Subject: Disinfection robots, regional hospital tender

Dear design office,

We buy by open tender for the public hospitals of our region. We want a mobile robot that drives itself through empty wards at night and disinfects them with UV-C lamps and a disinfectant mist. We expect to take 200 a year for four years. Price carries most of the marks, and bids above 12,000 euros a robot are ruled out.

It should drive at 0.7 m/s, carry 15 litres (15 kg) of disinfectant and work 2.5 hours on one charge. It runs on 24 V and draws at most 330 W in full treatment. We need at least 130 W of lamp power, spread to all sides, and 1.3 litres of mist an hour.

It has to drive and turn on the spot in gaps of 550 mm between bed and wall. It may be up to 1,750 mm tall and weigh up to 55 kg empty. Our floors are smooth and often damp, with ramps of up to 4 degrees and some open stairs, which it must not drive down. IP20 is enough indoors. Cleaners fill it from cans, so the opening may be no higher than 1,100 mm.

People will lean on whatever they push it by, with up to 300 N, and trolleys will knock its top with 100 N. Neither may damage it. The lamps must go out when someone comes in. The stop button must fit the standard hole of IEC 60947-5-1.

Because we tender spare parts separately, the lamps need bases to IEC 60061. Our technicians must be able to take out whatever stands in liquid for cleaning, without tools.

Kind regards,
Medical equipment purchasing

The designer's answer:

**A narrow tower with fifteen litres in it**

Turning on the spot in 550 mm calls for a round body with its drive wheels on the centre line. I make the base 460 mm across. The bumper sweeps the largest circle, 241 mm in radius, so 34 mm remain on each side for steering errors.

Full, the robot weighs 50 + 15 = 65 kg. A 4 degree ramp pulls it back with 65 × 9.81 × sin 4° = 44 N. The charge must hold 330 W × 2.5 h = 825 Wh. The centre of mass is estimated at 390 mm above the floor empty and 450 mm full, which is high for such a base. Stability therefore decides the chassis.

**Four casters and a twist beam**

The simplest chassis has two sprung wheels at the sides and one caster at each end. Sideways, such a tower stands on its springs alone. They right it with about 6 N m per degree, while the full weight pulls it over with 638 N × 0.45 m × sin 1° = 5 N m. That is too close, so there are four casters, at 88 mm to the side and 156 mm fore and aft.

Each wheel hangs on a milled aluminium arm. A coil spring presses on the arm's tail with 40 N, which is 40 × 146/90 = 65 N at the tyre. The wheel unit's own weight brings this to about 98 N. Stiffer springs would grip better, but with 150 N on each tyre a hard stop lifts the empty robot's rear casters. With 98 N, a stop at a grip of 0.6 gives 93 N × 0.39 m = 36 N m, and the casters lift at about 40.

A flat leaf, 25 by 4 mm, joins the arms. It lets both wheels rise together but resists a difference between them. With the arms on opposite stops, its torsion is 80,000 × 4 × 0.175/221.5 = 253 MPa, or about 525 MPa combined with bending. Mild steel would yield, so it is hardened spring steel. I estimate 760 MPa at its inner screw holes, still to be tested.

**Torque and grip on the ramp**

Each wheel needs 22 N × 0.0825 m = 1.8 N m on the ramp. Bought 6.5 inch hub motors give 5 N m rated and 12 peak, and their brakes hold 5. They need no reducer and leave the middle of the chassis to the battery.

Grip is the tighter limit. The arm's pivot is only 40 mm high, so on a flat floor braking takes only 40/90 = 0.44 of its own force off the tyre. At a grip of 0.4 a tyre then brakes with 33 N. At the foot of a ramp the wheels drop 5.4 mm of their 7.8 mm travel, and 23 N remain against the 22 needed.

**Lamps at the height of the beds**

All lamps could stand in a tower above the tank. From the middle of such a lamp, the body's shoulder would shade the floor out to 0.8 m. I instead set two 17 W tubes in each of three recesses round the body, at 60, 180 and 300 degrees from the front. Two 24 W twin tubes in the neck light the upper part of the room. Together they make 6 × 17 + 2 × 24 = 150 W.

The recesses are lined with mirror stainless steel, laser-cut and bent. Each pan carries its tubes, ballast and guard rails, and comes out as one cassette.

**Mist without a pump**

A tank in the base would lower the centre of mass, but it would need a pump and would compete with the battery. I put the tank above the atomiser, so gravity feeds it through a valve with two seats in series. It is rotationally moulded in HDPE and holds about 15.5 litres.

A bought six-disc atomiser makes 1.5 litres an hour in a formed polypropylene chamber. A blower drives the mist up a straight 50 mm pipe, through a tunnel in the tank, to eight outlets in the head. Condensate runs back down the same pipe. If the bath's float fails, an overflow and a drip tray lead the liquid to a 0.2 litre catch bottle, whose own float then cuts the valve's power.

**Carrying a knock down to the chassis**

The chassis is a 6 mm steel plate, since weight is welcome there. Above it, aluminium plates stand on sawn bars. A welded frame would need fixtures and straightening; these parts need a saw, a laser, a press brake, a router for a few notches, and drilling jigs.

The neck is two folded channels closed to a box by two flat ties. A knock of 100 N acts 554 mm above the top plate and gives 55 N m. One foot's screws pull while the other foot presses beside its bend, 77 mm away, so they take 720 N, or 360 N for each M5. Bending in the 3 mm foot is about 720 × 14/132 = 76 MPa, well within 5052-H32.

The handle is a stainless tube on two posts. If one post takes all 300 N, the two M6 screws of its block carry about 820 N each.

**Covers for 200 a year**

The price limit decides the skin. Injection moulds for half shells over 700 mm tall could not be paid back by 200 sets a year. The covers are therefore vacuum formed in 2.5 mm ABS, trimmed on a router and painted. That asks for sloping walls, generous radii and bonded bosses. Small wet parts are turned from rod, which needs no tooling.

**Power, sensing and wiring**

The battery is a 24 V, 40 Ah pack, nominally 960 Wh. Lamps take 150 W, the atomiser 90 and the small consumers about 50, which leaves 40 W for ballast losses and driving.

The motor driver, computer, lidar, depth camera and sensors are bought. The stop button drops a contactor that cuts drives, lamps and mist. Three person sensors have their contacts in series with the lamp relays, so a person, a dead sensor or a loose plug puts the lamps out. The control board reads the same chain and stops the drives.

The harness rises through bushed holes in the deck. The motor leads have a long free run for the arms' swing. Everything on a removable unit has a plug and a loop.

**Building it and cleaning it**

Wheels, electronics and pillars go on the chassis first, then deck, posts, shelf, tank and top plate. The pipe drops in from above, and neck, head and covers follow. The battery slides in from the front before the base covers close.

The mist chamber comes last, through a rear door. To take it out, one drains it, undoes six thumb screws, pulls three plugs and two hoses, and slides it out on two runners. On the bench, two low thumb screws under its floor free the atomiser, and six more free the lid, which lifts out with the atomiser on its lead. Cap screws with loose nuts would take a key and a spanner there, so the lid's nuts are pressed into the flange.

**The brief, line by line**

- Driving itself: to be tested in a furnished ward.
- Speed: met, 486 degrees a second on a 165 mm tyre is 0.7 m/s.
- Liquid: met, 15.5 litres against 15.
- Running time: met, 960/330 = 2.9 hours with a new pack. Below 825/960 = 86 % of its capacity the pack must be replaced.
- Supply: met, 24 V; the 330 W are to be tested. A ramp takes 44 × 0.7 = 31 of the 40 W left, before losses, so the mist must pause there.
- Lamp power: met, 150 W against 130. The dose on each side is to be tested.
- Mist: not shown. The atomiser's rating is 1.5 litres an hour against 1.3, but some runs back as condensate; what leaves the outlets must be measured.
- Gap: met, 482 mm swept in 550.
- Height: met, 1,550 mm against 1,750.
- Mass: met, 50 kg empty against 55; the legs and guards asked for must share the rest.
- Ramps: not shown. At the foot, a braking force of 23 N against 22 rests on a guessed grip of 0.4, and at 0.3 only 70 × 0.3/1.13 = 19 N remain. Longer, softer springs must keep more load on the dropped wheels; damp ramps are to be tested.
- Stairs: missed. The sensors see the floor 290 mm ahead of the casters. A full robot stops in 240 mm at a grip of 0.4, but needs about 310 at 0.3, and 0.1 s of reaction adds 70 to both. The legs asked for below add up to 5 kg and so 20 mm, which makes 400, and their front rollers reach an edge before the casters do. With over a tenth to spare for the guessed grip, the front sensors must look 450 mm ahead of those rollers, and be tested on dry and wet floors.
- IP20: missed. The 12.5 mm test ball enters at the lidar's slot, which is 31 mm high, beside the drain cock and from below. Only low-voltage parts lie near these openings. Guards with gaps under 12.5 mm must close them off, clear of the swing arms and of all that the lidar and the drop sensors look at.
- Filling height: met, 958 mm against 1,100.
- Leaning and knocks: to be tested for damage. Leaning at the rear gives 30 N m against the 40 that would lift the front casters. Leaning on one end of the handle can lift the far casters slightly, and the near drive wheel then takes over. A push of 100 N at the head tips the robot if it lasts, so only short knocks can pass.
- Lamps out when someone enters: to be tested in a real room, standing and driving. To a moving infrared sensor a warm radiator can pass for a person, and would stop the robot in an empty ward. If it does, other sensors must be chosen.
- Stop button: met, 22.3 mm hole.
- Lamp bases: met, G5 and 2G11. The 19 mm body tubes are sold to order, though; the stock lamp is 15 mm across. For an open tender of spares it must replace them, once its length and output are checked.
- Removal without tools: met for the mist chamber as a unit, and for its atomiser, which eight thumb screws free on the bench. Missed for the catch bottle, behind the screwed base cover, and for its float, under a welded lid. That lid, the base cover and the bottle need hand fastenings. To be tested for the tank's strainer, level sensor and drain elbow, which have to be reached through the doorway.
- Price: not costed, so the limit of 12,000 euros isn't shown; parts and labour must be priced before the bid. Formed covers, sawn bars, turned fittings and bought drives serve it.

The narrow base leaves some weak spots. A steady push of about 46 N at the head tips the empty robot. So do 76 N at the handle when its front casters are against a sill. A 10 mm sill stops it; whether its routes have any is to be asked of the buyer. The bumper gives only a few millimetres, so it is a last resort behind lidar and camera, and anyone the person sensors see stops the drives too. The bumper can't take up a 240 mm stop, so a deeper bumper or a lower speed near obstacles must be worked out.

The tipping can't stay: the robot needs legs on rollers that fold in only for narrow gaps, with nobody in sight. To hold 100 N at the head, the lines between their feet must run over 100 × 1.46 / 490 = 0.30 m from the axis; ramps, price and the 5 kg left for them are to be worked out. None of the changes asked for is in the model that follows, and each of them holds up its release.

design.py (build123d, millimetres) builds the pieces and their assembly, and ends with product, the parts list, where each made piece names the folder of its shop programs. Its other words: bodies: what moves as one, the first standing still; joins: how the copies of a body hold; joints: a tree, each at 0 in the pose drawn; stops: copies that meet at the end of a range; rolls: how it runs on the floor; springs: their two ends; cables: drawn only; order: each copy with the way it comes from, and how far; show: about six seconds of the product at work; along: threaded on before the wire is fixed; carries: the load of its use; yearly: how many are made in a year; spec: the ratings, loads, sizes and flows of such a product; drives: what moves each axis; tools: tool points with their payload. Part 1 of 5:

FILE: design.py
"""Autonomous UV-C and mist disinfection robot. The front is -y; the wheels turn about x.

Shells and wet parts are drawn about the robot's upright axis, at their height above the floor.
Angles round that axis count from the front toward +x.
"""

import functools
import math

from build123d import *


# ---------------------------------------------------------------- sizes of the outside
WALL = 2.5  # all formed shells
ROUTER_R = 3  # corners that the trimming cutter leaves
SEAM = 0.3  # the gap where two shells meet
GLUE_LINE, FORM_PLAY = 0.2, 0.1  # the play is for a formed wall that comes out thick
TRIM = 10  # how far a form runs on past the trimmed edge

BASE_R, BASE_Z, BASE_TOP, BASE_EDGE = 230, 32, 202, 22
BASE_DRAFT = 1.2
BAND_Z, BAND_H, BAND_T, BAND_SPAN = 82, 32, 3, 89.9  # one length on each half of the base
BUMPER_Z, BUMPER_H, BUMPER_R, BUMPER_SPAN = 64, 20, 241, 56

BODY_R, SHOULDER_Z, SHOULDER_RISE, SHOULDER_EDGE = 180, 932, 8, 10
SKIRT_R, SKIRT_Z, SKIRT_KNEE, SKIRT_TOP = 226, 196, 201, 270
SKIRT_ROUND, SKIRT_HOLLOW = 40, 80
SLOT_TOP, SLOT_END = 233, -30  # lidar slot: its ceiling, and the y at which it ends
REAR_SKIRT_Z = BASE_TOP + 1  # behind the sides, so that the rear half of the base slides out
BULGE_R, BULGE_AT, BULGE_BLEND = 70, (0, -156, 213), 20

RECESS_ANGLES = (60, 300, 180)
RECESS_W, RECESS_H, RECESS_Z = 128, 542, 592
REAR_RECESS_H, REAR_RECESS_Z = 442, 642  # it ends above the door

PANEL_W, PANEL_Z, PANEL_TOP, PANEL_CORNER = 196, 413, 915, 89
PANEL_FACE, PANEL_FLAT, PANEL_EDGE = -203, 70, 14  # y of its face, half width of that face, radius into the bevel
PANEL_SIDE, PANEL_CHIN = 58.5, 33.5  # slope of the bevel at the sides and at the lower end
PANEL_HOLES, PANEL_HOLE_D = ((83, 623), (75, 466)), 8.5  # x to each side, z
CAMERA_Z, CAMERA_SLOT, BEZEL = 574, (13, 68), (30, 90, 6)
SENSOR_Z, SENSOR_D, SENSOR_LENS = 780, 16, 7
# Each dome sees 85 degrees to a side. On the axis of a lamp recess a person is 81 degrees off two of them at 0.5 m from the robot's axis, and 70 at 1 m.
SENSOR_ANGLES = (120, 240)  # besides the one in the panel

NOSE_Z, NOSE_LOW, NOSE_HIGH, NOSE_CORNER = 843, 70, 94, 12  # lower edge; half widths there and at the shoulder
NOSE_TOP, NOSE_TILT, NOSE_EDGE, NOSE_DRAFT = 929, 31, 6, 3
STOP_Y, STOP_Z, STOP_HOLE = -187, 888, 22.3  # the hole is that of IEC 60947-5-1
DISH_D, DISH_DEPTH = 54, 5

NECK_R, NECK_FLAT, NECK_Z, NECK_TOP, NECK_FLAT_TOP = 75, 60, 914, 1336, 1310
NECK_ANGLES = (0, 180)
NECK_WINDOW_W, NECK_WINDOW_H, NECK_WINDOW_Z, NECK_LAMP_Z = 62, 365, 1121.5, 1115
NECK_SCREWS = ((39, 1302), (39, 922))  # x to each side, z

HEAD_R, HEAD_SEAM, HEAD_BAND_TOP = 166, 1447, 1473
BOWL_WAIST, BOWL_BELLY = 1352, 1422
DOME_R, DOME_TOP = 245, 1525
OUTLET_D, OUTLET_H, OUTLET_TILT, OUTLET_HOLE = 52, 7.5, 27.5, 25
OUTLET_LEAD_IN, OUTLET_LEAD_ANGLE = 1.4, 20  # ISO 3601-2: the mouth of each hole is wider than the O-ring that goes in
OUTLET_ANGLES = [pair + side for pair in (0, 90, 180, 270) for side in (-18, 18)]
CAP_D, CAP_H, CAP_EDGE, CAP_NOTCH, CAP_NOTCHES = 116, 25, 12, 6, 4

HANDLE_Z, HANDLE_D, HANDLE_WALL = 880, 25, 1.5
HANDLE_R, HANDLE_SPAN, HANDLE_END = 224, 56, 15  # an arc round the back, within the bumper's circle; degrees to each side; straight ends
HANDLE_ANGLES = (135, 225)  # its posts

TUBE_D, TUBE_L, TUBE_X, TUBE_OUT = 19, 357, 27, 28  # a T6 bulb, sold to order (the stock lamp is 15 across); TUBE_OUT: its axis before the post
NECK_TUBE_L, NECK_TUBE_D, NECK_TUBE_X, NECK_TUBE_OUT = 330, 17.5, 10, 24  # a twin tube with one base; it is pushed in from the front, and drawn out by its free end
TUBE_SPAN, NECK_TUBE_SPAN = TUBE_L + 1, NECK_TUBE_L + 1  # between the holders
PIN_D, PIN_L, PIN_PITCH = 2.4, 7, 4.75  # G5 base, IEC 60061
TWIN_BASE, TWIN_PIN_PITCH = (44, 22, 23.6), 11  # 2G11 base, IEC 60061: four such pins in a row
CLIP_Y, CLIP_W, CLIP_T, CLIP_LIP = -157, 12, 0.5, 3.5
HOLDER_D, HOLDER_H, NECK_HOLDER_H = 26, 26, 20
HOLDER_SCREW, HOLDER_LEAD, NECK_LEAD_X = 7, 19, 16  # from the tube's end; across
MIRROR_T, MIRROR_R = 0.8, 1
MIRROR_BREAK = 0.2  # both edges of a pan's rim are broken by this
MIRROR_GAP, NECK_MIRROR_GAP = 1.5, 1  # round a pan in its window: 0.5 for the shell, 0.3 for the bends, and the rest for screw holes and post
RAIL_D, RAIL_X, RAIL_Y, RAIL_OUT, RAIL_BEND = 10, 51, 262, 48, 30
REAR_RAIL_Y = RAIL_Y - (RECESS_H - REAR_RECESS_H) / 2
NECK_MIRROR_SCREW = (23, 96)
LIDAR_Y, LIDAR_D, LIDAR_LOW, LIDAR_TOP = -177, 54, 206, 252

# ---------------------------------------------------------------- sizes of the inside, all
PITCH = {3: 0.5, 4: 0.7, 5: 0.8, 6: 1, 8: 1.25, 10: 1.5, 12: 1.75}
FINE_PITCH = {12: 1.5}  # the thread of the cable gland, the feed elbow and the catch bottle's tap
CLEAR = {3: 3.4, 4: 4.5, 5: 5.5, 6: 6.6, 8: 9}
CLINCH_HOLE = {3: 4.2, 4: 5.4, 6: 8.75}
SINK = 2.24  # a countersunk head, in thread diameters
HEAVY_PLATE, PLATE, SHEET = 6, 4, 2  # the thicknesses of the frame
SIDES = (1, -1)  # the robot's left, then its right

CHASSIS_R, CHASSIS_Z = 222, 64
CHASSIS_BREAK = 0.3  # the edges of its outline and window are broken by this, on both faces
CHASSIS_FACE = CHASSIS_Z + HEAVY_PLATE
WHEEL_D, WHEEL_W, WHEEL_X, RIM_D = 165, 46, 180, 130
AXLE_Z, AXLE_D, AXLE_FLAT, AXLE_L = WHEEL_D / 2, 16, 6, 70
AXLE_PLAY, AXLE_END_PLAY = 0.1, 0.3  # in the arm's groove, and of the clamp between the two shoulders of the flat
ARM_X, ARM_W, ARM_SWING = 130, 38.5, 5
PIVOT_Y, PIVOT_Z, PIVOT_D, BUSH_D, ARM_EYE = -90, 40, 10, 12, 12  # the low pivot keeps a tyre's load within 0.44 of its pull or braking force
FORK_GAP, FORK_W, FORK_SCREW, FORK_THREAD_HOLE = 41, 34, 9, 8.4
CLAMP_L, CLAMP_T, CLAMP_SCREW = 54, 6, 14  # two M6 at 5 N m press 8 kN on the flat, which then bears 42 N m
CLAMP_W, CLAMP_HOLE = 32, 6.4  # the clamp keys the axle endwise: the tyre runs 4 from the chassis, within 0.4
SPRING_Y, SPRING_D, SPRING_WIRE, SPRING_COILS = 56, 33, 2.5, 7
# 2 N/mm: 98 N under each tyre, 57 N in a hollow. Braking or reversing, a tyre then bears 47 N at a grip of 0.6 and 33 N at 0.4; a slope of 5 degrees asks 29 N.
# The castors keep 60 % of the empty robot's weight. The rear ones lift at 39 N m; a stop with both brakes gives 36 at a grip of 0.6.
SPRING_FITTED, SPRING_FREE = 70, 90
TAIL_Z, TAIL_T, SEAT_DEPTH, SEAT_D, TAIL_SLOT = 88.5, 12, 2, 34, (22, 10)
SEAT_Z = TAIL_Z + TAIL_T - SEAT_DEPTH
GUIDE_D, GUIDE_L = 8, SEAT_Z + SPRING_FITTED - CHASSIS_FACE
BUFFER_D, BUFFER_T, BUFFER_GAP = 17, 5, 13.5
SPIGOT_L = SPRING_FITTED - BUFFER_GAP - BUFFER_T
# The beam lets both wheels rise together, and resists a difference with 25 N/mm: the whole track of 360 rights the tower, with 70 N m at 1 degree of lean.
BEAM_Y, BEAM_W, BEAM_SCREW = -57, 25, 11
BEAM_TOP = PIVOT_Z + PLATE / 2  # its plane goes through the pivots, so it only twists and bends flat
CASTER_AT, CASTER_PLATE, CASTER_HOLES, CASTER_T = (88, 156), 60, 46, 3  # as far out as they can swivel
CASTER_D, CASTER_W, CASTER_TRAIL = 50, 20, 20

PAD, PAD_GAP = (80, 20, 6), 4
BATTERY, BRACKET_Y = (130, 290, 88), 105  # it slides out to the front; its rear end bears on a pad on the board bracket
BATTERY_Y, BATTERY_FRONT = BRACKET_Y - PAD_GAP - BATTERY[1] / 2, BRACKET_Y - PAD_GAP - BATTERY[1]
BATTERY_SOCKETS = {"+": (1, 60), "charge": (1, 28), "-": (-1, 60)}  # side and height
BATTERY_SOCKET_Y, CHASSIS_WINDOW = -122, (100, 220)
BATTERY_STOP, BATTERY_STOP_SCREW = (100, 40, 22), (26, 14)  # an angle: width, height and foot; its screws: x, and how far out on the foot
BOARD_BRACKET, BOARD_BRACKET_SCREW = (144, 98, 38), (50, 29)
BRIDGE_L, BRIDGE_Y, BRIDGE_WALL, BRIDGE_END, BRIDGE_FOOT, BRIDGE_SCREW = 240, -18, BATTERY[0] / 2 + 2, 88, 76, (80, 28)
BRIDGE_TOP = CHASSIS_FACE + BATTERY[2] + PAD_GAP + SHEET
ELECTRONICS_Z = 123
DRIVER, DRIVER_HOLES, DRIVER_Y = (140, 85, 31), (55, 32), -92
DRIVER_SOCKETS = {name: 22 * k - 55 for k, name in enumerate(("right", "-", "CAN", "release", "+", "left"))}  # x along its front
COMPUTER, COMPUTER_HOLES, COMPUTER_Y = (110, 110, 36), (45, 45), 25
BOARD_T, BOARD_LIFT, BOARD_MARGIN, BOARD_HOLE = 1.6, 8, 5, 3.2
CONTROL_BOARD, RELAY_BOARD, RELAY_BOARD_Z = (140, 84), (130, 110), 705
# the boards' sockets: x along the edge, and the edge, upper 1 or lower -1
CONTROL_SOCKETS = {"relay board": (-28, 1), "computer": (26, 1), "fan": (50, 1), "coil": (-52, -1), "driver": (-24, -1), "bumper": (4, -1), "supply": (48, -1)}
CONTROL_SOCKETS |= {f"drop {k}": (x, -1) for k, x in enumerate((18, -10, -38), 1)}
RELAY_SOCKETS = {"atomiser": (-50, -1), "blower": (-38, -1), "valve": (-28, -1), "supply": (-11, -1), "float": (4, -1), "level": (15, -1), "control board": (38, -1), "stop": (49, 1)}
RELAY_SOCKETS |= {f"lamps {k}": (-61 + 11 * k, 1) for k in range(1, 6)} | {f"person {k}": (14 * k - 6, 1) for k in range(1, 4)}
SOCKET_INSET, SOCKET_DEPTH = 7, 5
HARNESS = ["+24V", "RUN", "GND", "LAMP_ON", "MIST_ON", "BLOWER_ON", "VALVE_ON", "CLEAR", "WELD", "FILL", "WET", "LEVEL"]  # the cores between the boards
CONTACTOR_AT, CONTACTOR_SCREW = (153, 114), 18
DIODE_AT, GROUND_BAR_AT = (146, -118), (-146, -118)
DROP_ANGLES, DROP_TILT, DROP_SCREW = (-28, 28), 38, 18.5
DROP_BRACKET_R, DROP_BRACKET_W, DROP_BRACKET_T, DROP_FOOT, DROP_LEG, DROP_SEAT = 147, 48, 3, 22, 28, 19
DROP_FOOT_SCREW, DROP_NOTCH = (15, 14), (26, 166)  # the notch in the deck: its width, and the radius at which it starts
REAR_DROP_AT = (0, 205)  # 29 behind the castors; it reverses only off its dock, at 0.1 m/s, and stops in 7
BLOCK_ANGLES, BLOCK_R, BLOCK_PIN = (19, 46, 314, 341, 120, 138, 222, 240), 214, 8  # four on the front half, four on the rear
BLOCK_PLAY = 0.6  # under the chassis plate in a block's jaws: for the plate's thickness, its powder coat and the printed jaw
DOCK, DOCK_Y, DOCK_SCREW = (100, 34, 30), -197, 43  # it drives forward over the dock's sprung tongue, which the lidar finds
CONTACT, CONTACT_X, CONTACT_SCREW, CONTACT_TAIL = (24, 48, 3), 24, 9, 9
SERVICE_W, SERVICE_Y, SERVICE_Z, SERVICE_TOP, SERVICE_SCREW = 176, 188, 148, 181, [(42, 204), (70, 200)]
SERVICE_WINDOW = (166, 52)
FAN_X, FAN_HOLES, FAN_FILTER_T = 60, 16, 5  # a 40 mm fan, holes 32 apart; the speaker mirrors it
SERVICE_PARTS = {"Main switch": (22, [(24, 0)]), "Fuse holder": (15, [(-3, 12), (-3, -12)]), "Charge socket": (16, [(-26, 0)])}  # thread, places
SWITCH_KEY = (3.2, 12.95)  # width and reach of the notch that keeps the main switch from turning, IEC 60947-5-1
COCK_AT, TRAY_DRAIN_AT = (-108, 128), (-72, 60)
CATCH_R, CATCH_ANGLE, CATCH_INLET = 191, 228, (67, 168)  # the catch bottle on the chassis; angle and height of its inlet
CATCH_D, CATCH_BORE, CATCH_H, CATCH_FOOT, CATCH_FLOOR = 60, 54, 106, (24, 12), 16  # holds 0.2 litres; at 0.14 its float cuts the feed valve off
CATCH_SEAT, CATCH_RIM = 57, 3  # the counterbore that centres its lid for welding
TAP_NOTCH = (50, 26)  # in the base shell's lower edge, before the bottle's tap
DOORWAY_W, DOORWAY_Z, DOORWAY_TOP, DOOR_LAP, DOOR_CORNER = 220, 244, 405, (17, 8), 11  # the door laps the doorway at its sides, and above and below
COCK_WINDOW, COCK_WINDOW_TOP = (81, 145), 293  # a corner of the doorway that the door leaves open: from and to, across
DOOR_SCREW_ANGLE, DOOR_SCREW_Z, DOOR_NUT_HOLE = 41, (312, 392), 6
DOOR_SLOT, DOOR_SLOTS, DOOR_SLOT_PITCH = (84, 5), 4, 10
FLOOR_HOLES = [(80, -92), (0, 165)]  # dock leads, rear drop sensor
LARGE_BUSHING, SMALL_BUSHING, BUSHING_L, BUSHING_WALL = 40, 19, 8, 2  # snap bushings line the plates' cable holes
BUMPER_RAIL_R, BUMPER_RAIL_H, BUMPER_RAIL_T, BUMPER_RAIL_SPAN = 229.5, 12, 3, BUMPER_SPAN - 2
BUMPER_ROOT = BUMPER_RAIL_R + 0.2
BUMPER_SCREWS, BUMPER_LEAD, BUMPER_LEAD_D = (-52, -10, 10, 52), 39, 4  # angles round the base
HATCH, HATCH_Y, HATCH_CORNER, REAR_HATCH_R = (216, 230), 45, 12, 185  # the openings in the base's top
BASE_STRIP_L, BASE_STRIP_Z, BASE_STRIP_SCREW = 130, 110, 55

WET_Y = 16  # centre of the drip tray and the chamber
PILLAR_AT, PILLAR_AF, PILLAR_L = [(91, -54), (112, 96)], 19, 166  # the chamber slides out between the rear ones
DECK_R, DECK_Z = 193, CHASSIS_FACE + PILLAR_L
DECK_FACE = DECK_Z + PLATE
SHELF_Z, SHELF_T = DECK_FACE + PILLAR_L, HEAVY_PLATE
SHELF_FACE = SHELF_Z + SHELF_T
HARNESS_HOLES = [(140, 50), (-140, 50)]
LIDAR_HOLES, LIDAR_FOOT, BRACKET_T = (14, 6), (41, -174), 1.5
POST, POST_R, POST_L = 20, 130, 660
POST_ANGLES = (0, 60, 300)  # these stand on the deck, and the rear post on the shelf
POST_FACE = POST_R + POST // 2
CASSETTE_SCREWS = (-145, 0, 145)  # from the middle of a cassette
FRONT_SHELL_SCREWS, REAR_SHELL_SCREW = (447, 815), 874  # heights of the posts' other holes
DOWEL_D, DOWEL_L, DOWEL_OUT, DOWEL_AT, DOWEL_HOLE = 3, 12, 4, 6.5, 3.1  # two dowels across its foot hold a post square within 0.3 degrees
NOTCH, NOTCH_Y = (10, 4.5), 120  # in the posts' faces, for the leads that cross behind a reflector
BALLAST, BALLAST_CASE, BALLAST_FOOT, BALLAST_SCREW, NECK_BALLAST_Z = (176, 28, 20), 146, 5, 80, 535
TOP_R, TOP_Z = 172, DECK_FACE + POST_L
TOP_FACE = TOP_Z + HEAVY_PLATE
FRONT_PLATE_W, FRONT_PLATE_Z, FRONT_PLATE_TOP = 186, 430, 766
RELAY_HATCH, RELAY_HATCH_Z = (136, 162), 713  # behind the grey panel: the relay board's plugs and fuses are reached here
CAMERA, CAMERA_BACK, CAMERA_SCREW, CAMERA_FOOT = (25, 90, 25), -174, 22.5, 48
SHELL_BOSS_D, SHELL_BOSS_BORE, SHELL_BOSS_L = 12, 5, 37.4
PANEL_BOSS_D, PANEL_BOSS_SEAT = 16, 16
STRIP_T, STRIP_SPAN, STRIP_L, STRIP_Z, STRIP_SCREW = 6, 7, 560, 610, (4, 240)  # degrees to each side of the seam; screws: degrees behind it, height
HANDLE_BLOCK, HANDLE_BLOCK_SCREW, HANDLE_BLOCK_THREAD = (32, 30, 34), 10, 16
HANDLE_POST_D, HANDLE_HOLE, HANDLE_SCREW_SEAT, HANDLE_SCREW_BORE = 22, 18, 20, 14
HANDLE_WAY, HANDLE_WAY_X = (26, 24, 8), 124.5  # in the rear shell
PLUG_L, PLUG_FLANGE = 14, 4
SUPPORT_T, SUPPORT_W, SUPPORT_Y, SUPPORT_SIDE, SUPPORT_TAB, SUPPORT_SCREW = 3, 104, 30, 22, 24, (30, 44)
TIE, TIE_SCREW_Y, TIE_SCREW_Z = (50, 390), 14, (60, 180)
NECK_BOSS_D, NECK_BOSS_BORE, NECK_BOSS_L = 8, 4, NECK_FLAT - WALL - SUPPORT_Y
NECK_WAY = (50, -122)  # the neck's leads come up through the top plate here
NECK_GAP, NECK_SEAL, NECK_SEAL_Z = 2, (3, 6), 932.5  # foam, 3 wide and 6 high, shuts the gap between neck and shoulder
DAM_D, DAM_W, DAM_T = 160, 10, 3  # keeps what drips inside the neck off the top plate's edges; it runs down beside the pipe

TANK_R, TANK_TUNNEL, TANK_WALL, TANK_EDGE, TANK_DRAFT = 116, 27, 5, 8, 1.1  # holds 15.5 litres
TANK_TOP = TOP_Z - PAD_GAP
FEED_AT, LEVEL_AT, DRAIN_AT = (-68, -14), (68, -14), (-70, 56)
GROMMET_HOLE, STEM_D, VENT_D = 18, 12, 2
DRIP_R, DRIP_H = 101.5, 14  # the atomiser's screws pass 2.5 over its rim
STANDOFF_L, STANDOFF_STUD, HEAD_STANDOFF_L, HEAD_STANDOFF_STUD, REST_AT = 80, 6, 70, 12, (90, 16)
RUNNER_X, RUNNER_Y, RUNNER_T, RUNNER_LUG = (85, 97), (-32, 84), 8, (74, 16)  # from and to; the lug that stops the chamber: x of its tip, and its length
LID_SCREW_R, LID_SCREW_ANGLES, THUMB_SCREW_Y, EAR_R = 90, (0, 48, 132, 180, 228, 312), 76, 8  # the lid's nuts pass between the runners' lugs
CHAMBER_R, CHAMBER_FLOOR, LID_R, LID_T = 82, 261, 98, 8
SEAL_WASHER_T = 1  # a bonded seal lies under each screw and standoff that goes through a wet floor
RUNNER_Z = DECK_FACE + WALL + SEAL_WASHER_T + STANDOFF_L
FLANGE_Z = RUNNER_Z + RUNNER_T
GASKET_T, GASKET_SQUEEZED = 3, 2  # closed-cell foam, which six screws can squeeze all round
LID_Z = FLANGE_Z + WALL + GASKET_SQUEEZED
LID_FACE = LID_Z + LID_T
ATOMISER_Y, ATOMISER_SCREW, ATOMISER_H, DISC_DEPTH = 0, 30, 22, 4
BATH_Z = CHAMBER_FLOOR + WALL + ATOMISER_H - DISC_DEPTH + 25  # the level that the float keeps, 25 over the discs
# The overflow stands on the bath's cross axis, where braking and slopes leave the level as it is. Its mouth is 24.5 over that level: 23 degrees of lean, or 4 m/s2 sideways.
OVERFLOW_AT, OVERFLOW_Z, OVERFLOW_D = (57, WET_Y), 331, 14  # passes 15 ml/s, and the tray's drain 10; the open valve gives 4
SUMP_ANGLE, SUMP_Z, SUMP_D = 205, 270, 9
BLOWER_Y, BLOWER_SCREW, BLOWER_MOUTH, BLOWER_FLANGE = 74, 31, (24, 14), 4
BLOWER_AXIS, BLOWER_W, BLOWER_INLET = 32, 20, 32  # height of its axis, width of its scroll, and diameter of its inlet
DUCT_W, DUCT_H, DUCT_WALL, DUCT_KNEE, DUCT_SEAL_T, DUCT_SEAL_SQUEEZED = 96, 46, 3, 150, 6, 4
INTAKE_Z, FILTER_Y, FILTER_T = LID_FACE + BLOWER_AXIS, 158, 8
VALVE, VALVE_AT, VALVE_SCREW, VALVE_PORT = (20, 72, 24), (-114, -1), 20, 29  # on the deck, so that the tank stays shut when the chamber is out
FEED_ELBOW_AT, FLOAT_AT, GLAND_AT = (-56, 50), (54, 44), (46, -34)
PIPE_D, PIPE_WALL, PIPE_HOLE = 50, 2, 54
PIPE_LEAD_IN, PIPE_LEAD_ANGLE, PIPE_LEAD_BLEND = 3, 15, 3  # ISO 3601-2: each end enters its O-ring freely, then squeezes it by 0.5
SOCKET_D, SOCKET_L, SEAL_GROOVE_D, SEAL_GROOVE_W = PIPE_D + 0.4, 18, 54, 3.5  # for an O-ring 50 x 2.5
FOOT_D, FOOT_FLOOR, FOOT_FLANGE, FOOT_SCREW = 64, 4, (86, 5), 37  # the pipe stands in a foot under the shelf, and stays there
PIPE_Z = SHELF_Z - SOCKET_L
HOOD_Z, HOOD_MOUTH = PIPE_Z - FOOT_FLOOR - GASKET_SQUEEZED, 48  # the hood's top slides under the foot's gasket
HOOD_HOLE = 80
FUNNEL_Z, FUNNEL_FLOOR_R, FUNNEL_R, FUNNEL_SEAL, FUNNEL_LIP = NECK_TOP + WALL + HEAD_STANDOFF_L, 64, 157, 2, 1.2
FUNNEL_TOP = HEAD_BAND_TOP - WALL - FUNNEL_SEAL
HEAD_BAND_BORE, HEAD_GASKET_T = 138, 3
PIPE_TOP, PIPE_FLOAT = 1408, 3  # the seat in the riser; the pipe ends short of it
RISER_D, RISER_FOOT, RISER_BORE, RISER_PORT = 70, 66, 44, 25
CAP_THREAD, CAP_PITCH, RISER_TOP, DOME_SCREW_R = 42, 2, 1543, 28.5
FILLER_R, FILLER_ANGLE = 135, 151  # beside the neck's corner: its cap is 38 from the rear lamp
FILLER_D, FILLER_PITCH, FILLER_BORE, FILLER_TOP, FILLER_FLOOR = 64, 3, 55, 958, 4
FILLER_HOLE, FILLER_SCREW = 69, 23
INLET_D, INLET_BORE, INLET_Z, INLET_TOP = 40, 36, 865, TOP_Z - 1  # the elbow that leads from the filler into the tank's side, and lets the air out

ON = (Align.CENTER, Align.CENTER, Align.MIN)
UNDER = (Align.CENTER, Align.CENTER, Align.MAX)


# ---------------------------------------------------------------- helpers
def sin(degrees):
    return math.sin(math.radians(degrees))


def cos(degrees):
    return math.cos(math.radians(degrees))


def tan(degrees):
    return math.tan(math.radians(degrees))


def mirrored(points):
    return [(side * x, y) for x, y in points for side in SIDES]


def corners(x, y, centre=(0, 0)):
    return [(centre[0] + a * x, centre[1] + b * y) for b in (-1, 1) for a in SIDES]


def polar(radius, angle, centre=(0, 0)):
    return (centre[0] + radius * sin(angle), centre[1] - radius * cos(angle))


def facing(angle, distance, z):
    """An upright plane that faces outward at that angle: x across, y up."""
    return Plane((*polar(distance, angle), z), x_dir=(cos(angle), sin(angle), 0), z_dir=(sin(angle), -cos(angle), 0))


def radial(angle):
    """An upright plane through the axis: x outward at that angle, y up."""
    return facing(angle - 90, 0, 0)


def outline(points, radii=None):
    """A polygon with some of its corners rounded: radii maps a corner's number to its radius."""
    area = sum(a[0] * b[1] - b[0] * a[1] for a, b in zip(points, [*points[1:], points[0]]))
    with BuildSketch() as sketch:
        Polygon(*(points if area > 0 else points[::-1]), align=None)
        for number, radius in (radii or {}).items():
            fillet(sketch.vertices().sort_by_distance((*points[number], 0))[0], radius)
    return sketch.sketch


def turned(points, radii=None):
    """The solid that an outline of (r, z) sweeps about z."""
    with BuildPart() as part:
        revolve(Plane.XZ * outline(points, radii), Axis.Z)
    return part.part


def beside(points, distance):
    """The line that runs that far to the left of a line of points."""
    ways = [(Vector(*b) - Vector(*a)).normalized() for a, b in zip(points, points[1:])]
    lefts = [Vector(-way.Y, way.X) for way in ways]
    spots = [Vector(*point) + (a + b) * (distance / (1 + a.dot(b))) for point, a, b in zip(points, lefts[:1] + lefts, lefts + lefts[-1:])]
    return [(spot.X, spot.Y) for spot in spots]


def folded(points, thickness, radius):
    """The section of a sheet that lies to the left of a line of points, with that radius inside each bend."""
    radii, last = {}, 2 * len(points) - 1
    for k in range(1, len(points) - 1):
        a, b, c = (Vector(*point) for point in points[k - 1 : k + 2])
        turns_left = (b - a).cross(c - b).Z > 0
        radii[k], radii[last - k] = (radius + thickness, radius) if turns_left else (radius, radius + thickness)
    return outline([*points, *beside(points, thickness)[::-1]], radii)


def top_hat(foot, wall, height, thickness, radius):
    """A section that stands on two feet: foot and wall are half widths, to the foot's end and to the wall's inside."""
    half = [(foot, 0), (wall, 0), (wall, height - thickness)]
    return folded([(-x, z) for x, z in half] + half[::-1], thickness, radius)


def sleeve(outside, bore, length):
    with BuildPart() as part:
        with BuildSketch():
            Circle(outside / 2)
            Circle(bore / 2, mode=Mode.SUBTRACT)
        extrude(amount=length)
    return part.part


def ring_strip(radius, thickness, height, span):
    """A strip rolled to that inner radius, span degrees to each side of the front."""
    section = outline([(radius, -height / 2), (radius + thickness, -height / 2), (radius + thickness, height / 2), (radius, height / 2)])
    with BuildPart() as part:
        revolve(radial(-span) * section, Axis.Z, 2 * span)
    return part.part


def angle_bracket(size, screw, d):
    """Its back is the plane y = 0; its foot lies on z = 0 and points to +y."""
    width, height, foot = size
    with BuildPart() as part:
        extrude(Plane.YZ * folded([(0, height), (0, 0), (foot, 0)], SHEET, SHEET), width / 2, both=True)
        fillet(part.edges().filter_by(Axis.Z).group_by(Axis.Y)[-1] + part.edges().filter_by(Axis.Y).group_by(Axis.Z)[-1], 4)
        with Locations(*mirrored([screw])):
            Hole(CLEAR[d] / 2, 5)
    return part.part


def tap_drill(d, pitch=None):
    return round(d - (pitch or PITCH[d]) + 0.01, 1)


def drilled_depth(d, depth):
    return depth + 3 * PITCH[d]


def tapped(d, depth):
    """The room of a blind tapped hole, down from z = 0: the thread, the drilled hole under it, and the drill's point."""
    core, floor = tap_drill(d) / 2, -drilled_depth(d, depth)
    return turned([(0, 0), (d / 2, 0), (d / 2, -depth), (core, -depth), (core, floor), (0, floor - 0.6 * core)])


# ---------------------------------------------------------------- patterns that several pieces share
DOME_CENTRE = DOME_TOP - math.sqrt(DOME_R**2 - (CAP_D / 2 + 2) ** 2)
OUTLETS = [Pos(0, 0, DOME_CENTRE) * Rot(0, 0, angle) * Rot(OUTLET_TILT, 0, 0) * Pos(0, 0, DOME_R) for angle in OUTLET_ANGLES]
DOME_SCREWS = [polar(DOME_SCREW_R, angle) for angle in (45, 135, 225, 315)]
STRIP_HEIGHTS, BASE_STRIP_HEIGHTS = (-STRIP_SCREW[1], 0, STRIP_SCREW[1]), (-BASE_STRIP_SCREW, BASE_STRIP_SCREW)
STRIP_SCREWS = [facing(side * (90 + STRIP_SCREW[0]), BODY_R, STRIP_Z + up) for side in SIDES for up in STRIP_HEIGHTS]
BASE_STRIP_R = BASE_R - WALL - (BASE_STRIP_Z - BASE_Z) * tan(BASE_DRAFT)
BASE_STRIP_LEAN = Pos(0, -BASE_STRIP_R) * Rot(-BASE_DRAFT, 0, 0) * Pos(0, BASE_STRIP_R)
BASE_STRIPS = [Pos(0, 0, BASE_STRIP_Z) * Rot(0, 0, 90 * side) * BASE_STRIP_LEAN * Rot(0, 90 - 90 * side, 0) for side in SIDES]
BASE_STRIP_SCREWS = [strip * facing(STRIP_SCREW[0], BASE_STRIP_R + WALL, up).location for strip in BASE_STRIPS for up in BASE_STRIP_HEIGHTS]
FRONT_PLATE = facing(0, POST_FACE + SHEET, 0)
CASTERS = corners(*CASTER_AT)
CASTER_SCREWS = [spot for caster in CASTERS for spot in corners(CASTER_HOLES / 2, CASTER_HOLES / 2, caster)]
FORK_SCREWS = [spot for side in SIDES for spot in corners(FORK_SCREW, FORK_SCREW, (side * ARM_X, PIVOT_Y))]
GUIDES = mirrored([(ARM_X, SPRING_Y)])
PILLARS = mirrored(PILLAR_AT)
POSTS = [polar(POST_R, angle) for angle in POST_ANGLES]
REAR_POST_AT = polar(POST_R, 180)
DOWELS = [(side * DOWEL_AT, side * DOWEL_AT) for side in SIDES]
DECK_DOWELS = [polar(y, angle + 180, polar(x, angle + 90, spot)) for angle, spot in zip(POST_ANGLES, POSTS) for x, y in DOWELS]
SHELF_DOWELS = [(x, REAR_POST_AT[1] + y) for x, y in DOWELS]
DROP_FEET = [polar(DROP_FOOT_SCREW[0], angle + 90 * side, polar(DROP_BRACKET_R - DROP_FOOT_SCREW[1], angle)) for angle in DROP_ANGLES for side in SIDES]
REAR_DROP_SCREWS = mirrored([(DROP_SCREW, REAR_DROP_AT[1])])
STOP_SCREWS = mirrored([(BATTERY_STOP_SCREW[0], BATTERY_FRONT - BATTERY_STOP_SCREW[1])])
BRACKET_SCREWS = mirrored([(BOARD_BRACKET_SCREW[0], BRACKET_Y + BOARD_BRACKET_SCREW[1])])
MODULE_SCREWS = [(x + side * CONTACTOR_SCREW, y) for x, y in (DIODE_AT, GROUND_BAR_AT) for side in SIDES]
DOCK_SCREWS = mirrored([(DOCK_SCREW, DOCK_Y)])
BEAM_SCREWS = mirrored([(ARM_X + side * BEAM_SCREW, BEAM_Y) for side in SIDES])
CONTACTOR_SCREWS = [(CONTACTOR_AT[0], CONTACTOR_AT[1] + side * CONTACTOR_SCREW) for side in SIDES]
SHELL_BLOCKS = [polar(BLOCK_R, angle) for angle in BLOCK_ANGLES]
SERVICE_SCREWS = mirrored(SERVICE_SCREW)
FAN_SCREWS = [spot for side in SIDES for spot in corners(FAN_HOLES, FAN_HOLES, (side * FAN_X, 0))]
LID_HOLES = [polar(LID_SCREW_R, angle, (0, WET_Y)) for angle in LID_SCREW_ANGLES]
RESTS = [(side * REST_AT[0], WET_Y + way * REST_AT[1]) for side in SIDES for way in SIDES]
THUMB_SCREWS = mirrored([(REST_AT[0], THUMB_SCREW_Y)])
SUMP = Pos(0, WET_Y) * facing(SUMP_ANGLE, CHAMBER_R - 2.9, SUMP_Z).location
VALVE_SCREWS = [(VALVE_AT[0], VALVE_AT[1] + side * VALVE_SCREW) for side in SIDES]
FOOT_SCREWS = mirrored([(FOOT_SCREW, 0)])
CATCH_AT, FILLER_AT = polar(CATCH_R, CATCH_ANGLE), polar(FILLER_R, FILLER_ANGLE)
FILLER_SCREWS = [polar(FILLER_SCREW, FILLER_ANGLE + 90 * side, FILLER_AT) for side in SIDES]
DOOR_SCREWS = [facing(180 + side * DOOR_SCREW_ANGLE, BODY_R, z).location for side in SIDES for z in DOOR_SCREW_Z]
BLOWER_SCREWS = mirrored([(BLOWER_SCREW, BLOWER_Y)])
ATOMISER_SCREWS = mirrored([(ATOMISER_SCREW, ATOMISER_Y)])
HANDLE_BLOCKS = [polar(TOP_R - HANDLE_BLOCK[1] / 2, angle) for angle in HANDLE_ANGLES]
HANDLE_BLOCK_SCREWS = [polar(HANDLE_BLOCK_SCREW, angle + 90 * side, spot) for angle, spot in zip(HANDLE_ANGLES, HANDLE_BLOCKS) for side in SIDES]
TANK_PORTS = [FEED_AT, LEVEL_AT, DRAIN_AT]
CONTROL_HOLES, RELAY_HOLES = (corners(x / 2 - BOARD_MARGIN, y / 2 - BOARD_MARGIN) for x, y in (CONTROL_BOARD, RELAY_BOARD))

# the tapped holes of the plates: thread, places
CHASSIS_TAPS = {3: REAR_DROP_SCREWS, 4: CONTACTOR_SCREWS + MODULE_SCREWS + BRACKET_SCREWS + DOCK_SCREWS + corners(*BRIDGE_SCREW), 5: STOP_SCREWS, 6: CASTER_SCREWS}
DECK_TAPS = {4: DROP_FEET + mirrored([LIDAR_FOOT])}
SHELF_TAPS = {4: FOOT_SCREWS}
TOP_TAPS = {4: FILLER_SCREWS, 5: corners(*SUPPORT_SCREW)}
LID_TAPS = {4: BLOWER_SCREWS, 10: [FLOAT_AT], 12: [FEED_ELBOW_AT, GLAND_AT]}


def pierced(part_outline, holes):
    """An outline less its round holes: pairs of a diameter and its places."""
    with BuildSketch() as sketch:
        add(part_outline)
        for d, places in holes:
            with Locations(*places):
                Circle(d / 2, mode=Mode.SUBTRACT)
    return sketch.sketch


# ---------------------------------------------------------------- the skin
def form(points, radii, wall):
    """A round form, wall inside the outer face. Its line runs upward; a negative radius is a hollow."""
    line = [(r if given[0] else 0, z) for given, (r, z) in zip(points, beside(points, wall))]
    start = [(0, line[0][1])] if line[0][0] else []
    end = [(0, line[-1][1])] if line[-1][0] else []
    return turned(start + line + end, {k + len(start): abs(r - wall) for k, r in radii.items()})


def base_radius(z):
    return BASE_R - (z - BASE_Z) * tan(BASE_DRAFT)


@functools.cache
def base_form(wall):
    low = BASE_Z - TRIM
    return form([(base_radius(low), low), (base_radius(BASE_TOP), BASE_TOP), (0, BASE_TOP)], {1: BASE_EDGE}, wall)


@functools.cache
def drum_form(wall):
    low = SKIRT_Z - 22
    points = [(0, low - 20), (SKIRT_R, low), (SKIRT_R, SKIRT_KNEE), (BODY_R, SKIRT_TOP), (BODY_R, SHOULDER_Z), (0, SHOULDER_Z + SHOULDER_RISE)]
    return form(points, {1: 8, 2: SKIRT_ROUND, 3: -SKIRT_HOLLOW, 4: SHOULDER_EDGE}, wall)


def nose_plane(depth=0):
    """The nose's slanted face, from the middle of the stop button; depth goes into the body."""
    return Plane((0, STOP_Y, STOP_Z), x_dir=(1, 0, 0), z_dir=(0, -cos(NOSE_TILT), sin(NOSE_TILT))).offset(-depth)


def nose_outline(grow):
    """The nose seen from the front, as (x, z)."""
    spread = (NOSE_HIGH - NOSE_LOW) / (SHOULDER_Z - NOSE_Z)
    low, top, side = NOSE_Z - grow, NOSE_TOP + grow, grow * math.hypot(1, spread)
    half = [NOSE_LOW + side + spread * (z - NOSE_Z) for z in (low, top)]
    return outline([(-half[0], low), (half[0], low), (half[1], top), (-half[1], top)], dict.fromkeys(range(4), NOSE_CORNER + grow))


@functools.cache
def front_form(wall):
    """The drum with the nose, the dish of the stop button and the bulge over the lidar."""
    root, tip = 140, 220
    with BuildPart() as nose:
        loft([Plane.XZ.offset(y) * nose_outline((-PANEL_FACE - y) * tan(NOSE_DRAFT) - wall) for y in (root, tip)], ruled=True)
        split(bisect_by=nose_plane(wall), keep=Keep.BOTTOM)
        fillet(nose.faces().filter_by(nose_plane()).sort_by(SortBy.AREA)[-1].edges(), NOSE_EDGE - wall)
    with BuildPart() as bulge:
        with Locations(BULGE_AT):
            Sphere(BULGE_R - wall, rotation=(0, 0, 90))
        split(bisect_by=Plane.XY.offset(SKIRT_Z - 6))
    with BuildPart() as part:
        add(drum_form(wall))
        split(bisect_by=Plane.XZ.offset(-TRIM))
        with Locations(nose_plane(wall)):
            Box(260, 130, 40, align=ON, mode=Mode.SUBTRACT)
        add([nose.part, bulge.part])
        fillet(part.faces().filter_by(GeomType.SPHERE).edges(), BULGE_BLEND + wall)
        with Locations(nose_plane(DISH_DEPTH + wall)):
            floor = DISH_D / 2 - DISH_DEPTH + wall * tan(22.5)
            Cone(floor, floor + 2 * DISH_DEPTH, 2 * DISH_DEPTH, align=ON, mode=Mode.SUBTRACT)
    return part.part


def neck_section(grow):
    with BuildSketch() as sketch:
        Circle(NECK_R + grow)
        Rectangle(3 * NECK_R, 2 * (NECK_FLAT + grow), mode=Mode.INTERSECT)
        if grow:
            fillet([v for v in sketch.vertices() if abs(v.Y) > 1], 2 * ROUTER_R + grow - NECK_GAP)
    return sketch.sketch


def neck_opening():
    """The opening in the shoulder."""
    return neck_section(NECK_GAP)


@functools.cache
def neck_form(wall):
    """The flats run out into the round under the head."""
    low, slope = NECK_Z - TRIM, 35
    with BuildPart() as part:
        with Locations((0, 0, low)):
            Cylinder(NECK_R - wall, NECK_TOP + TRIM - low, align=ON, rotation=(0, 0, 90))
        knee = (wall - NECK_FLAT, NECK_FLAT_TOP + wall * tan(slope / 2))
        cutter = outline([(knee[0], low), knee, (knee[0] - 20, knee[1] + 20 / tan(slope)), (knee[0] - 20, low)], {1: 6 + wall})
        extrude(Plane.YZ * cutter, NECK_R, both=True, mode=Mode.SUBTRACT)
    return part.part


@functools.cache
def panel_form(wall):
    """A flat face with a bevel all round, steep at the sides and gentle at the lower end."""
    middle, top = PANEL_Z + PANEL_W / 2, PANEL_TOP + 2 * TRIM

    def section(y):
        deep = y - PANEL_FACE
        across = PANEL_FLAT + deep / tan(PANEL_SIDE) - wall / sin(PANEL_SIDE)
        down = PANEL_FLAT + deep / tan(PANEL_CHIN) - wall / sin(PANEL_CHIN)
        with BuildSketch() as sketch:
            with BuildLine():
                EllipticalCenterArc((0, middle), across, down, start_angle=180, arc_size=180)
                Polyline((across, middle), (across, top + deep), (-across, top + deep), (-across, middle))
            make_face()
        return Plane.XZ.offset(-y) * sketch.sketch

    with BuildPart() as part:
        loft([section(y) for y in (PANEL_FACE + wall, PANEL_FACE + 63)], ruled=True)
        fillet(part.faces().sort_by(Axis.Y)[0].edges().sort_by(Axis.Z)[:-1], PANEL_EDGE - wall)
    return part.part


@functools.cache
def bowl_form(wall):
    points = [(0, NECK_TOP), (NECK_R, NECK_TOP), (NECK_R + 1, BOWL_WAIST), (HEAD_R - 1, BOWL_BELLY), (HEAD_R + 0.5, HEAD_SEAM + TRIM)]
    return form(points, {1: WALL + 0.5, 2: -25, 3: 40}, wall)


@functools.cache
def head_band_form(wall):
    return form([(HEAD_R + 0.6, HEAD_SEAM - TRIM), (HEAD_R - 1.4, HEAD_BAND_TOP), (0, HEAD_BAND_TOP)], {1: WALL + 2}, wall)


@functools.cache
def dome_form(wall):
    with BuildPart() as part:
        with Locations((0, 0, DOME_CENTRE)):
            Sphere(DOME_R - wall)
        with Locations((0, 0, HEAD_BAND_TOP - TRIM)):
            Box(500, 500, DOME_TOP - wall - HEAD_BAND_TOP + TRIM, align=ON, mode=Mode.INTERSECT)
    return part.part


def window(width, height, radius=ROUTER_R):
    with BuildSketch() as sketch:
        RectangleRounded(width, height, radius)
    return sketch.sketch


def front_openings():
    """Behind the grey panel, as (x, z): for the camera, the relay board and the panel's bosses."""
    with BuildSketch() as sketch:
        with Locations((0, CAMERA_Z)):
            RectangleRounded(CAMERA[0] + 5, CAMERA[1] + 6, ROUTER_R + 1)
        with Locations((0, RELAY_HATCH_Z)):
            RectangleRounded(*RELAY_HATCH, 10)
        with Locations(*mirrored(PANEL_HOLES)):
            Circle(PANEL_BOSS_D / 2 + 1)
    return sketch.sketch


def panel_outline():
    """The grey panel seen from the front, as (x, z): two horns run up beside the nose."""
    x = PANEL_W / 2
    with BuildSketch() as sketch:
        add(outline([(-x, PANEL_Z), (x, PANEL_Z), (x, PANEL_TOP), (-x, PANEL_TOP)], {0: PANEL_CORNER, 1: PANEL_CORNER}))
        add(nose_outline(3), mode=Mode.SUBTRACT)
    return sketch.sketch


def service_window():
    return facing(180, SERVICE_Y + 10, SERVICE_Z) * window(*SERVICE_WINDOW, 8)


def tap_notch():
    return facing(CATCH_ANGLE, BASE_R - 20, BASE_Z) * window(TAP_NOTCH[0], 2 * TAP_NOTCH[1], 8)


def rear_openings():
    """In the rear shell: for the handle's posts, and the doorway, whose corner bares the drain cock's lever and outlet."""
    ways = [facing(180, 60, HANDLE_Z) * Pos(side * HANDLE_WAY_X, 0) * window(*HANDLE_WAY) for side in SIDES]
    x, cock = DOORWAY_W / 2, COCK_WINDOW[1]
    points = [(-x, DOORWAY_Z), (cock, DOORWAY_Z), (cock, COCK_WINDOW_TOP), (x, COCK_WINDOW_TOP), (x, DOORWAY_TOP), (-x, DOORWAY_TOP)]
    return ways + [facing(180, 60, 0) * outline(points, dict.fromkeys(range(6), DOOR_CORNER))]


def door_outline():
    x, low, high, cock = DOORWAY_W / 2 + DOOR_LAP[0], DOORWAY_Z - DOOR_LAP[1], DOORWAY_TOP + DOOR_LAP[1], COCK_WINDOW[0]
    points = [(-x, low), (cock, low), (cock, COCK_WINDOW_TOP), (x, COCK_WINDOW_TOP), (x, high), (-x, high)]
    return facing(180, 60, 0) * outline(points, dict.fromkeys(range(6), DOOR_CORNER))


def base_half(angle):
    """The base is parted at its sides. The halves slide onto the chassis plate's rim, and four screws from outside close the seams."""
    with BuildPart() as part:
        add(base_form(0))
        add(base_form(WALL), mode=Mode.SUBTRACT)
        split(bisect_by=Plane.XY.offset(BASE_Z))
        split(bisect_by=facing(angle, SEAM / 2, 0))
    return part.part

def make_rear_base_shell():
    with BuildPart() as part:
        add(base_half(180))
        with Locations((0, 0, BASE_TOP)):
            Hole(REAR_HATCH_R, 2 * WALL)
        for opening in (service_window(), tap_notch()):
            extrude(opening, 40, mode=Mode.SUBTRACT)
        with Locations(*BASE_STRIP_SCREWS):
            Hole(CLEAR[3] / 2, 8)
    return part.part


def make_base_shell():
    with BuildPart() as part:
        add(base_half(0))
        with BuildSketch(Plane.XY.offset(BASE_TOP)):
            with Locations((0, HATCH_Y)):
                RectangleRounded(*HATCH, HATCH_CORNER)
        extrude(amount=-2 * WALL, mode=Mode.SUBTRACT)
        with Locations(*[facing(angle, BASE_R, BUMPER_Z) for angle in BUMPER_SCREWS]):
            Hole(CLEAR[3] / 2, 8)
        with Locations(facing(BUMPER_LEAD, BASE_R, BUMPER_Z)):
            Hole(BUMPER_LEAD_D / 2, 8)
    return part.part


def make_front_shell():
    with BuildPart() as part:
        add(front_form(0))
        add(front_form(WALL), mode=Mode.SUBTRACT)
        split(bisect_by=Plane.XZ.offset(SEAM / 2))
        split(bisect_by=Plane.XY.offset(SKIRT_Z))
        with Locations((0, SLOT_END - 150, SLOT_TOP)):
            Box(600, 300, 100, align=UNDER, mode=Mode.SUBTRACT)
        for angle in RECESS_ANGLES[:2]:
            extrude(facing(angle, 150, RECESS_Z) * window(RECESS_W, RECESS_H), 50, mode=Mode.SUBTRACT)
        extrude(Plane.XY.offset(SHOULDER_Z - TRIM) * neck_opening(), 30, dir=(0, 0, 1), mode=Mode.SUBTRACT)
        extrude(Plane.XZ.offset(POST_FACE) * front_openings(), 50, dir=(0, -1, 0), mode=Mode.SUBTRACT)
        with Locations(*[facing(0, BODY_R, z) for z in FRONT_SHELL_SCREWS]):
            Hole(CLEAR[4] / 2, 8)
        with Locations(nose_plane(DISH_DEPTH)):
            Hole(STOP_HOLE / 2, 8)
    return part.part


def make_rear_shell():
    with BuildPart() as part:
        add(drum_form(0))
        add(drum_form(WALL), mode=Mode.SUBTRACT)
        split(bisect_by=Plane.XZ.offset(-SEAM / 2), keep=Keep.BOTTOM)
        split(bisect_by=Plane.XY.offset(SKIRT_Z))
        with Locations((0, 150 - SLOT_END, REAR_SKIRT_Z)):
            Box(600, 300, 100, align=UNDER, mode=Mode.SUBTRACT)
        extrude(facing(180, 150, REAR_RECESS_Z) * window(RECESS_W, REAR_RECESS_H), 50, mode=Mode.SUBTRACT)
        extrude(Plane.XY.offset(SHOULDER_Z - TRIM) * neck_opening(), 30, dir=(0, 0, 1), mode=Mode.SUBTRACT)
        with Locations((*FILLER_AT, SHOULDER_Z)):
            Hole(FILLER_HOLE / 2, 10)
        for opening in rear_openings():
            extrude(opening, 150, mode=Mode.SUBTRACT)
        with Locations(facing(180, BODY_R, REAR_SHELL_SCREW)):
            Hole(CLEAR[4] / 2, 8)
        with Locations(*[facing(angle, BODY_R, SENSOR_Z) for angle in SENSOR_ANGLES]):
            Hole(SENSOR_D / 2 + 0.25, 8)
        with Locations(*STRIP_SCREWS):
            Hole(CLEAR[3] / 2, 8)
        with Locations(*DOOR_SCREWS):
            Hole(DOOR_NUT_HOLE / 2, 8)
    return part.part


DOOR_SLOT_Z = [INTAKE_Z + DOOR_SLOT_PITCH * (k - (DOOR_SLOTS - 1) / 2) for k in range(DOOR_SLOTS)]


def make_door():
    """Lies on the rear shell over the mist chamber; the blower draws its air through the slots."""
    with BuildPart() as part:
        add(drum_form(-FORM_PLAY - WALL))
        add(drum_form(-FORM_PLAY), mode=Mode.SUBTRACT)
        extrude(door_outline(), 170, mode=Mode.INTERSECT)
        with BuildSketch(facing(180, 150, 0)):
            with Locations(*[(0, z) for z in DOOR_SLOT_Z]):
                SlotOverall(*DOOR_SLOT)
        extrude(amount=50, mode=Mode.SUBTRACT)
        with Locations(*DOOR_SCREWS):
            Hole(CLEAR[4] / 2, 8)
    return part.part


DUCT_Y = BLOWER_Y + BLOWER_W / 2 + DUCT_SEAL_SQUEEZED
FILTER = (DUCT_W - DUCT_WALL, DUCT_H - DUCT_WALL / 2)


def make_intake_duct():
    """Bonded inside the door; it leads the room's air through the filter to the blower, past all else in the body. z = 0 is the blower's axis."""
    half = [(DUCT_H / 2, DUCT_Y), (DUCT_W / 2, DUCT_KNEE), (DUCT_W / 2, BODY_R + TRIM)]
    plan = outline(half + [(-x, y) for x, y in half[::-1]])
    with BuildPart() as part:
        extrude(plan, DUCT_H / 2, both=True)
        extrude(offset(plan, -DUCT_WALL, mode=Mode.PRIVATE), DUCT_H / 2 - DUCT_WALL, both=True, mode=Mode.SUBTRACT)
        Cylinder(BODY_R + FORM_PLAY, DUCT_H, mode=Mode.INTERSECT)
        with Locations(facing(0, -DUCT_Y, 0)):
            Hole(BLOWER_INLET / 2, 2 * DUCT_WALL)
        with Locations((0, FILTER_Y + FILTER_T / 2, DUCT_H / 2)):  # the filter slides in from above
            Box(FILTER[0], FILTER_T, FILTER[1], align=UNDER, mode=Mode.SUBTRACT)
    return part.part


def make_intake_filter():
    """Open-cell foam, 30 pores an inch, that strips the fog from the air; it is washed out with the chamber."""
    with BuildPart() as part:
        Box(FILTER[0] + 0.6, FILTER[1], FILTER_T, align=ON)
    return part.part


def make_duct_seal():
    return sleeve(DUCT_H, BLOWER_INLET, DUCT_SEAL_T)


def camera_window(play=0):
    with BuildSketch() as sketch:
        SlotOverall(CAMERA_SLOT[1] + 6 - play, CAMERA_SLOT[0] + 6 - play, rotation=90)
    return sketch.sketch


def make_grey_panel():
    with BuildPart() as part:
        add(panel_form(0))
        add(panel_form(WALL), mode=Mode.SUBTRACT)
        extrude(Plane.XZ.offset(POST_FACE + 5) * panel_outline(), 80, dir=(0, -1, 0), mode=Mode.INTERSECT)
        with BuildSketch(facing(0, POST_FACE, 0)):
            add(Pos(0, CAMERA_Z) * camera_window())
            with Locations((0, SENSOR_Z)):
                Circle(SENSOR_D / 2 + 0.25)
            with Locations(*mirrored(PANEL_HOLES)):
                Circle(PANEL_HOLE_D / 2)
        extrude(amount=80, mode=Mode.SUBTRACT)
    return part.part


def make_camera_bezel():
    width, length, height = BEZEL
    with BuildPart() as part:
        with BuildSketch():
            SlotOverall(length, width, rotation=90)
        extrude(amount=height, taper=35)
        fillet(part.faces().sort_by(Axis.Z)[-1].edges(), 4)
        extrude(camera_window(0.6), -WALL)
        with BuildSketch():
            SlotOverall(CAMERA_SLOT[1], CAMERA_SLOT[0], rotation=90)
        extrude(amount=height, both=True, mode=Mode.SUBTRACT)
    return part.part


def panel_boss(x, z):
    """Stands on the front plate at z = 0; its far end follows the inside of the panel, to which it is bonded."""
    with BuildPart() as part:
        Cylinder(PANEL_BOSS_D / 2, 60, align=ON)
        add(FRONT_PLATE.to_local_coords(panel_form(WALL)).translate((-x, -z, 0)), mode=Mode.INTERSECT)
        Hole(CLEAR[4] / 2, 60)
        with Locations((0, 0, PANEL_BOSS_SEAT)):
            Cylinder(PANEL_HOLE_D / 2, 60, align=ON, mode=Mode.SUBTRACT)
    return part.part


def make_upper_panel_boss():
    return panel_boss(*PANEL_HOLES[0])


def make_left_panel_boss():
    return panel_boss(*PANEL_HOLES[1])


def make_right_panel_boss():
    with BuildPart() as part:
        add(mirror(make_left_panel_boss(), Plane.YZ, mode=Mode.PRIVATE))
    return part.part


def make_neck_shell():
    with BuildPart() as part:
        add(neck_form(0))
        add(neck_form(WALL), mode=Mode.SUBTRACT)
        with Locations((0, -NECK_R - SEAM / 2, NECK_Z)):
            Box(3 * NECK_R, 2 * NECK_R, NECK_TOP - SEAM - NECK_Z, align=ON, mode=Mode.INTERSECT)
        extrude(facing(0, NECK_FLAT, NECK_WINDOW_Z) * window(NECK_WINDOW_W, NECK_WINDOW_H), 5, both=True, mode=Mode.SUBTRACT)
        with Locations(facing(0, NECK_FLAT, 0)):
            with Locations(*mirrored(NECK_SCREWS)):
                Hole(CLEAR[3] / 2, 8)
    return part.part


def make_neck_seal():
    """Half a ring, stuck round a neck shell where the shoulder meets it."""
    with BuildPart() as part:
        with BuildSketch():
            add(neck_section(NECK_SEAL[0]))
            add(neck_section(0), mode=Mode.SUBTRACT)
        extrude(amount=NECK_SEAL[1])
        split(bisect_by=Plane.XZ)
    return part.part


def make_head_bowl():
    with BuildPart() as part:
        add(bowl_form(0))
        add(bowl_form(WALL), mode=Mode.SUBTRACT)
        split(bisect_by=Plane.XY.offset(HEAD_SEAM), keep=Keep.BOTTOM)
        with Locations((0, 0, NECK_TOP)):
            Hole(PIPE_D / 2 + 2, 5)
            with Locations(*corners(*SUPPORT_SCREW)):
                Hole(CLEAR[6] / 2, 5)
    return part.part


def make_head_band():
    with BuildPart() as part:
        add(head_band_form(0))
        add(head_band_form(WALL), mode=Mode.SUBTRACT)
        split(bisect_by=Plane.XY.offset(HEAD_SEAM + SEAM / 2))
        with Locations((0, 0, HEAD_BAND_TOP)):
            Hole(HEAD_BAND_BORE, 5)
    return part.part


def make_head_dome():
    with BuildPart() as part:
        add(dome_form(0))
        add(dome_form(WALL), mode=Mode.SUBTRACT)
        split(bisect_by=Plane.XY.offset(HEAD_BAND_TOP + GLUE_LINE))
        with Locations(*OUTLETS):
            CounterSinkHole(OUTLET_HOLE / 2, OUTLET_HOLE / 2 + OUTLET_LEAD_IN * tan(OUTLET_LEAD_ANGLE), 8, 2 * OUTLET_LEAD_ANGLE)
        with Locations((0, 0, DOME_TOP)):
            Hole(CAP_THREAD / 2 + 0.3, 5)
            with Locations(*DOME_SCREWS):
                Hole(CLEAR[4] / 2, 5)
    return part.part


def make_dark_band():
    """A strip that is bonded round one half of the base."""
    return ring_strip(base_radius(BAND_Z + BAND_H), BAND_T, BAND_H, BAND_SPAN)


def make_bumper():
    """A hollow rubber strip, with a ridge inside that presses the tape switch."""
    root, half, room, roof = BUMPER_ROOT, BUMPER_H / 2, BUMPER_RAIL_H / 2, BUMPER_R - 3
    outside = outline([(root, -half), (BUMPER_R, -half), (BUMPER_R, half), (root, half)], {1: 4, 2: 4})
    inside = outline([(root - 1, -room), (roof, -room), (roof, -2), (roof - 2, -1), (roof - 2, 1), (roof, 2), (roof, room), (root - 1, room)])
    with BuildPart() as part:
        revolve(radial(-BUMPER_SPAN) * outside, Axis.Z, 2 * BUMPER_SPAN)
        tips = part.faces().sort_by(Axis.Y)[-2:].edges()
        fillet([e for e in tips if math.hypot(e.center().X, e.center().Y) > root + 1], 3.5)
        revolve(radial(1 - BUMPER_SPAN) * inside, Axis.Z, 2 * BUMPER_SPAN - 2, mode=Mode.SUBTRACT)
    return part.part


def make_bumper_rail():
    with BuildPart() as part:
        add(ring_strip(BUMPER_RAIL_R, BUMPER_RAIL_T, BUMPER_RAIL_H, BUMPER_RAIL_SPAN))
        with Locations(*[facing(angle, BUMPER_RAIL_R, 0) for angle in BUMPER_SCREWS]):
            Hole(1.5, 8)
        with Locations(facing(BUMPER_LEAD, BUMPER_RAIL_R, 0)):
            Hole(BUMPER_LEAD_D / 2, 8)
    return part.part


def seam_strip(radius, length, heights):
    """Bonded inside a front half at that radius; the rear half is screwed to it."""
    with BuildPart() as part:
        add(ring_strip(radius - STRIP_T, STRIP_T, length, STRIP_SPAN))
        with Locations(*[facing(STRIP_SCREW[0], radius, z) for z in heights]):
            Hole(1.5, 2 * STRIP_T)
    return part.part


def make_seam_strip():
    return seam_strip(BODY_R - WALL, STRIP_L, STRIP_HEIGHTS)


def make_base_seam_strip():
    return seam_strip(BASE_STRIP_R, BASE_STRIP_L, BASE_STRIP_HEIGHTS)
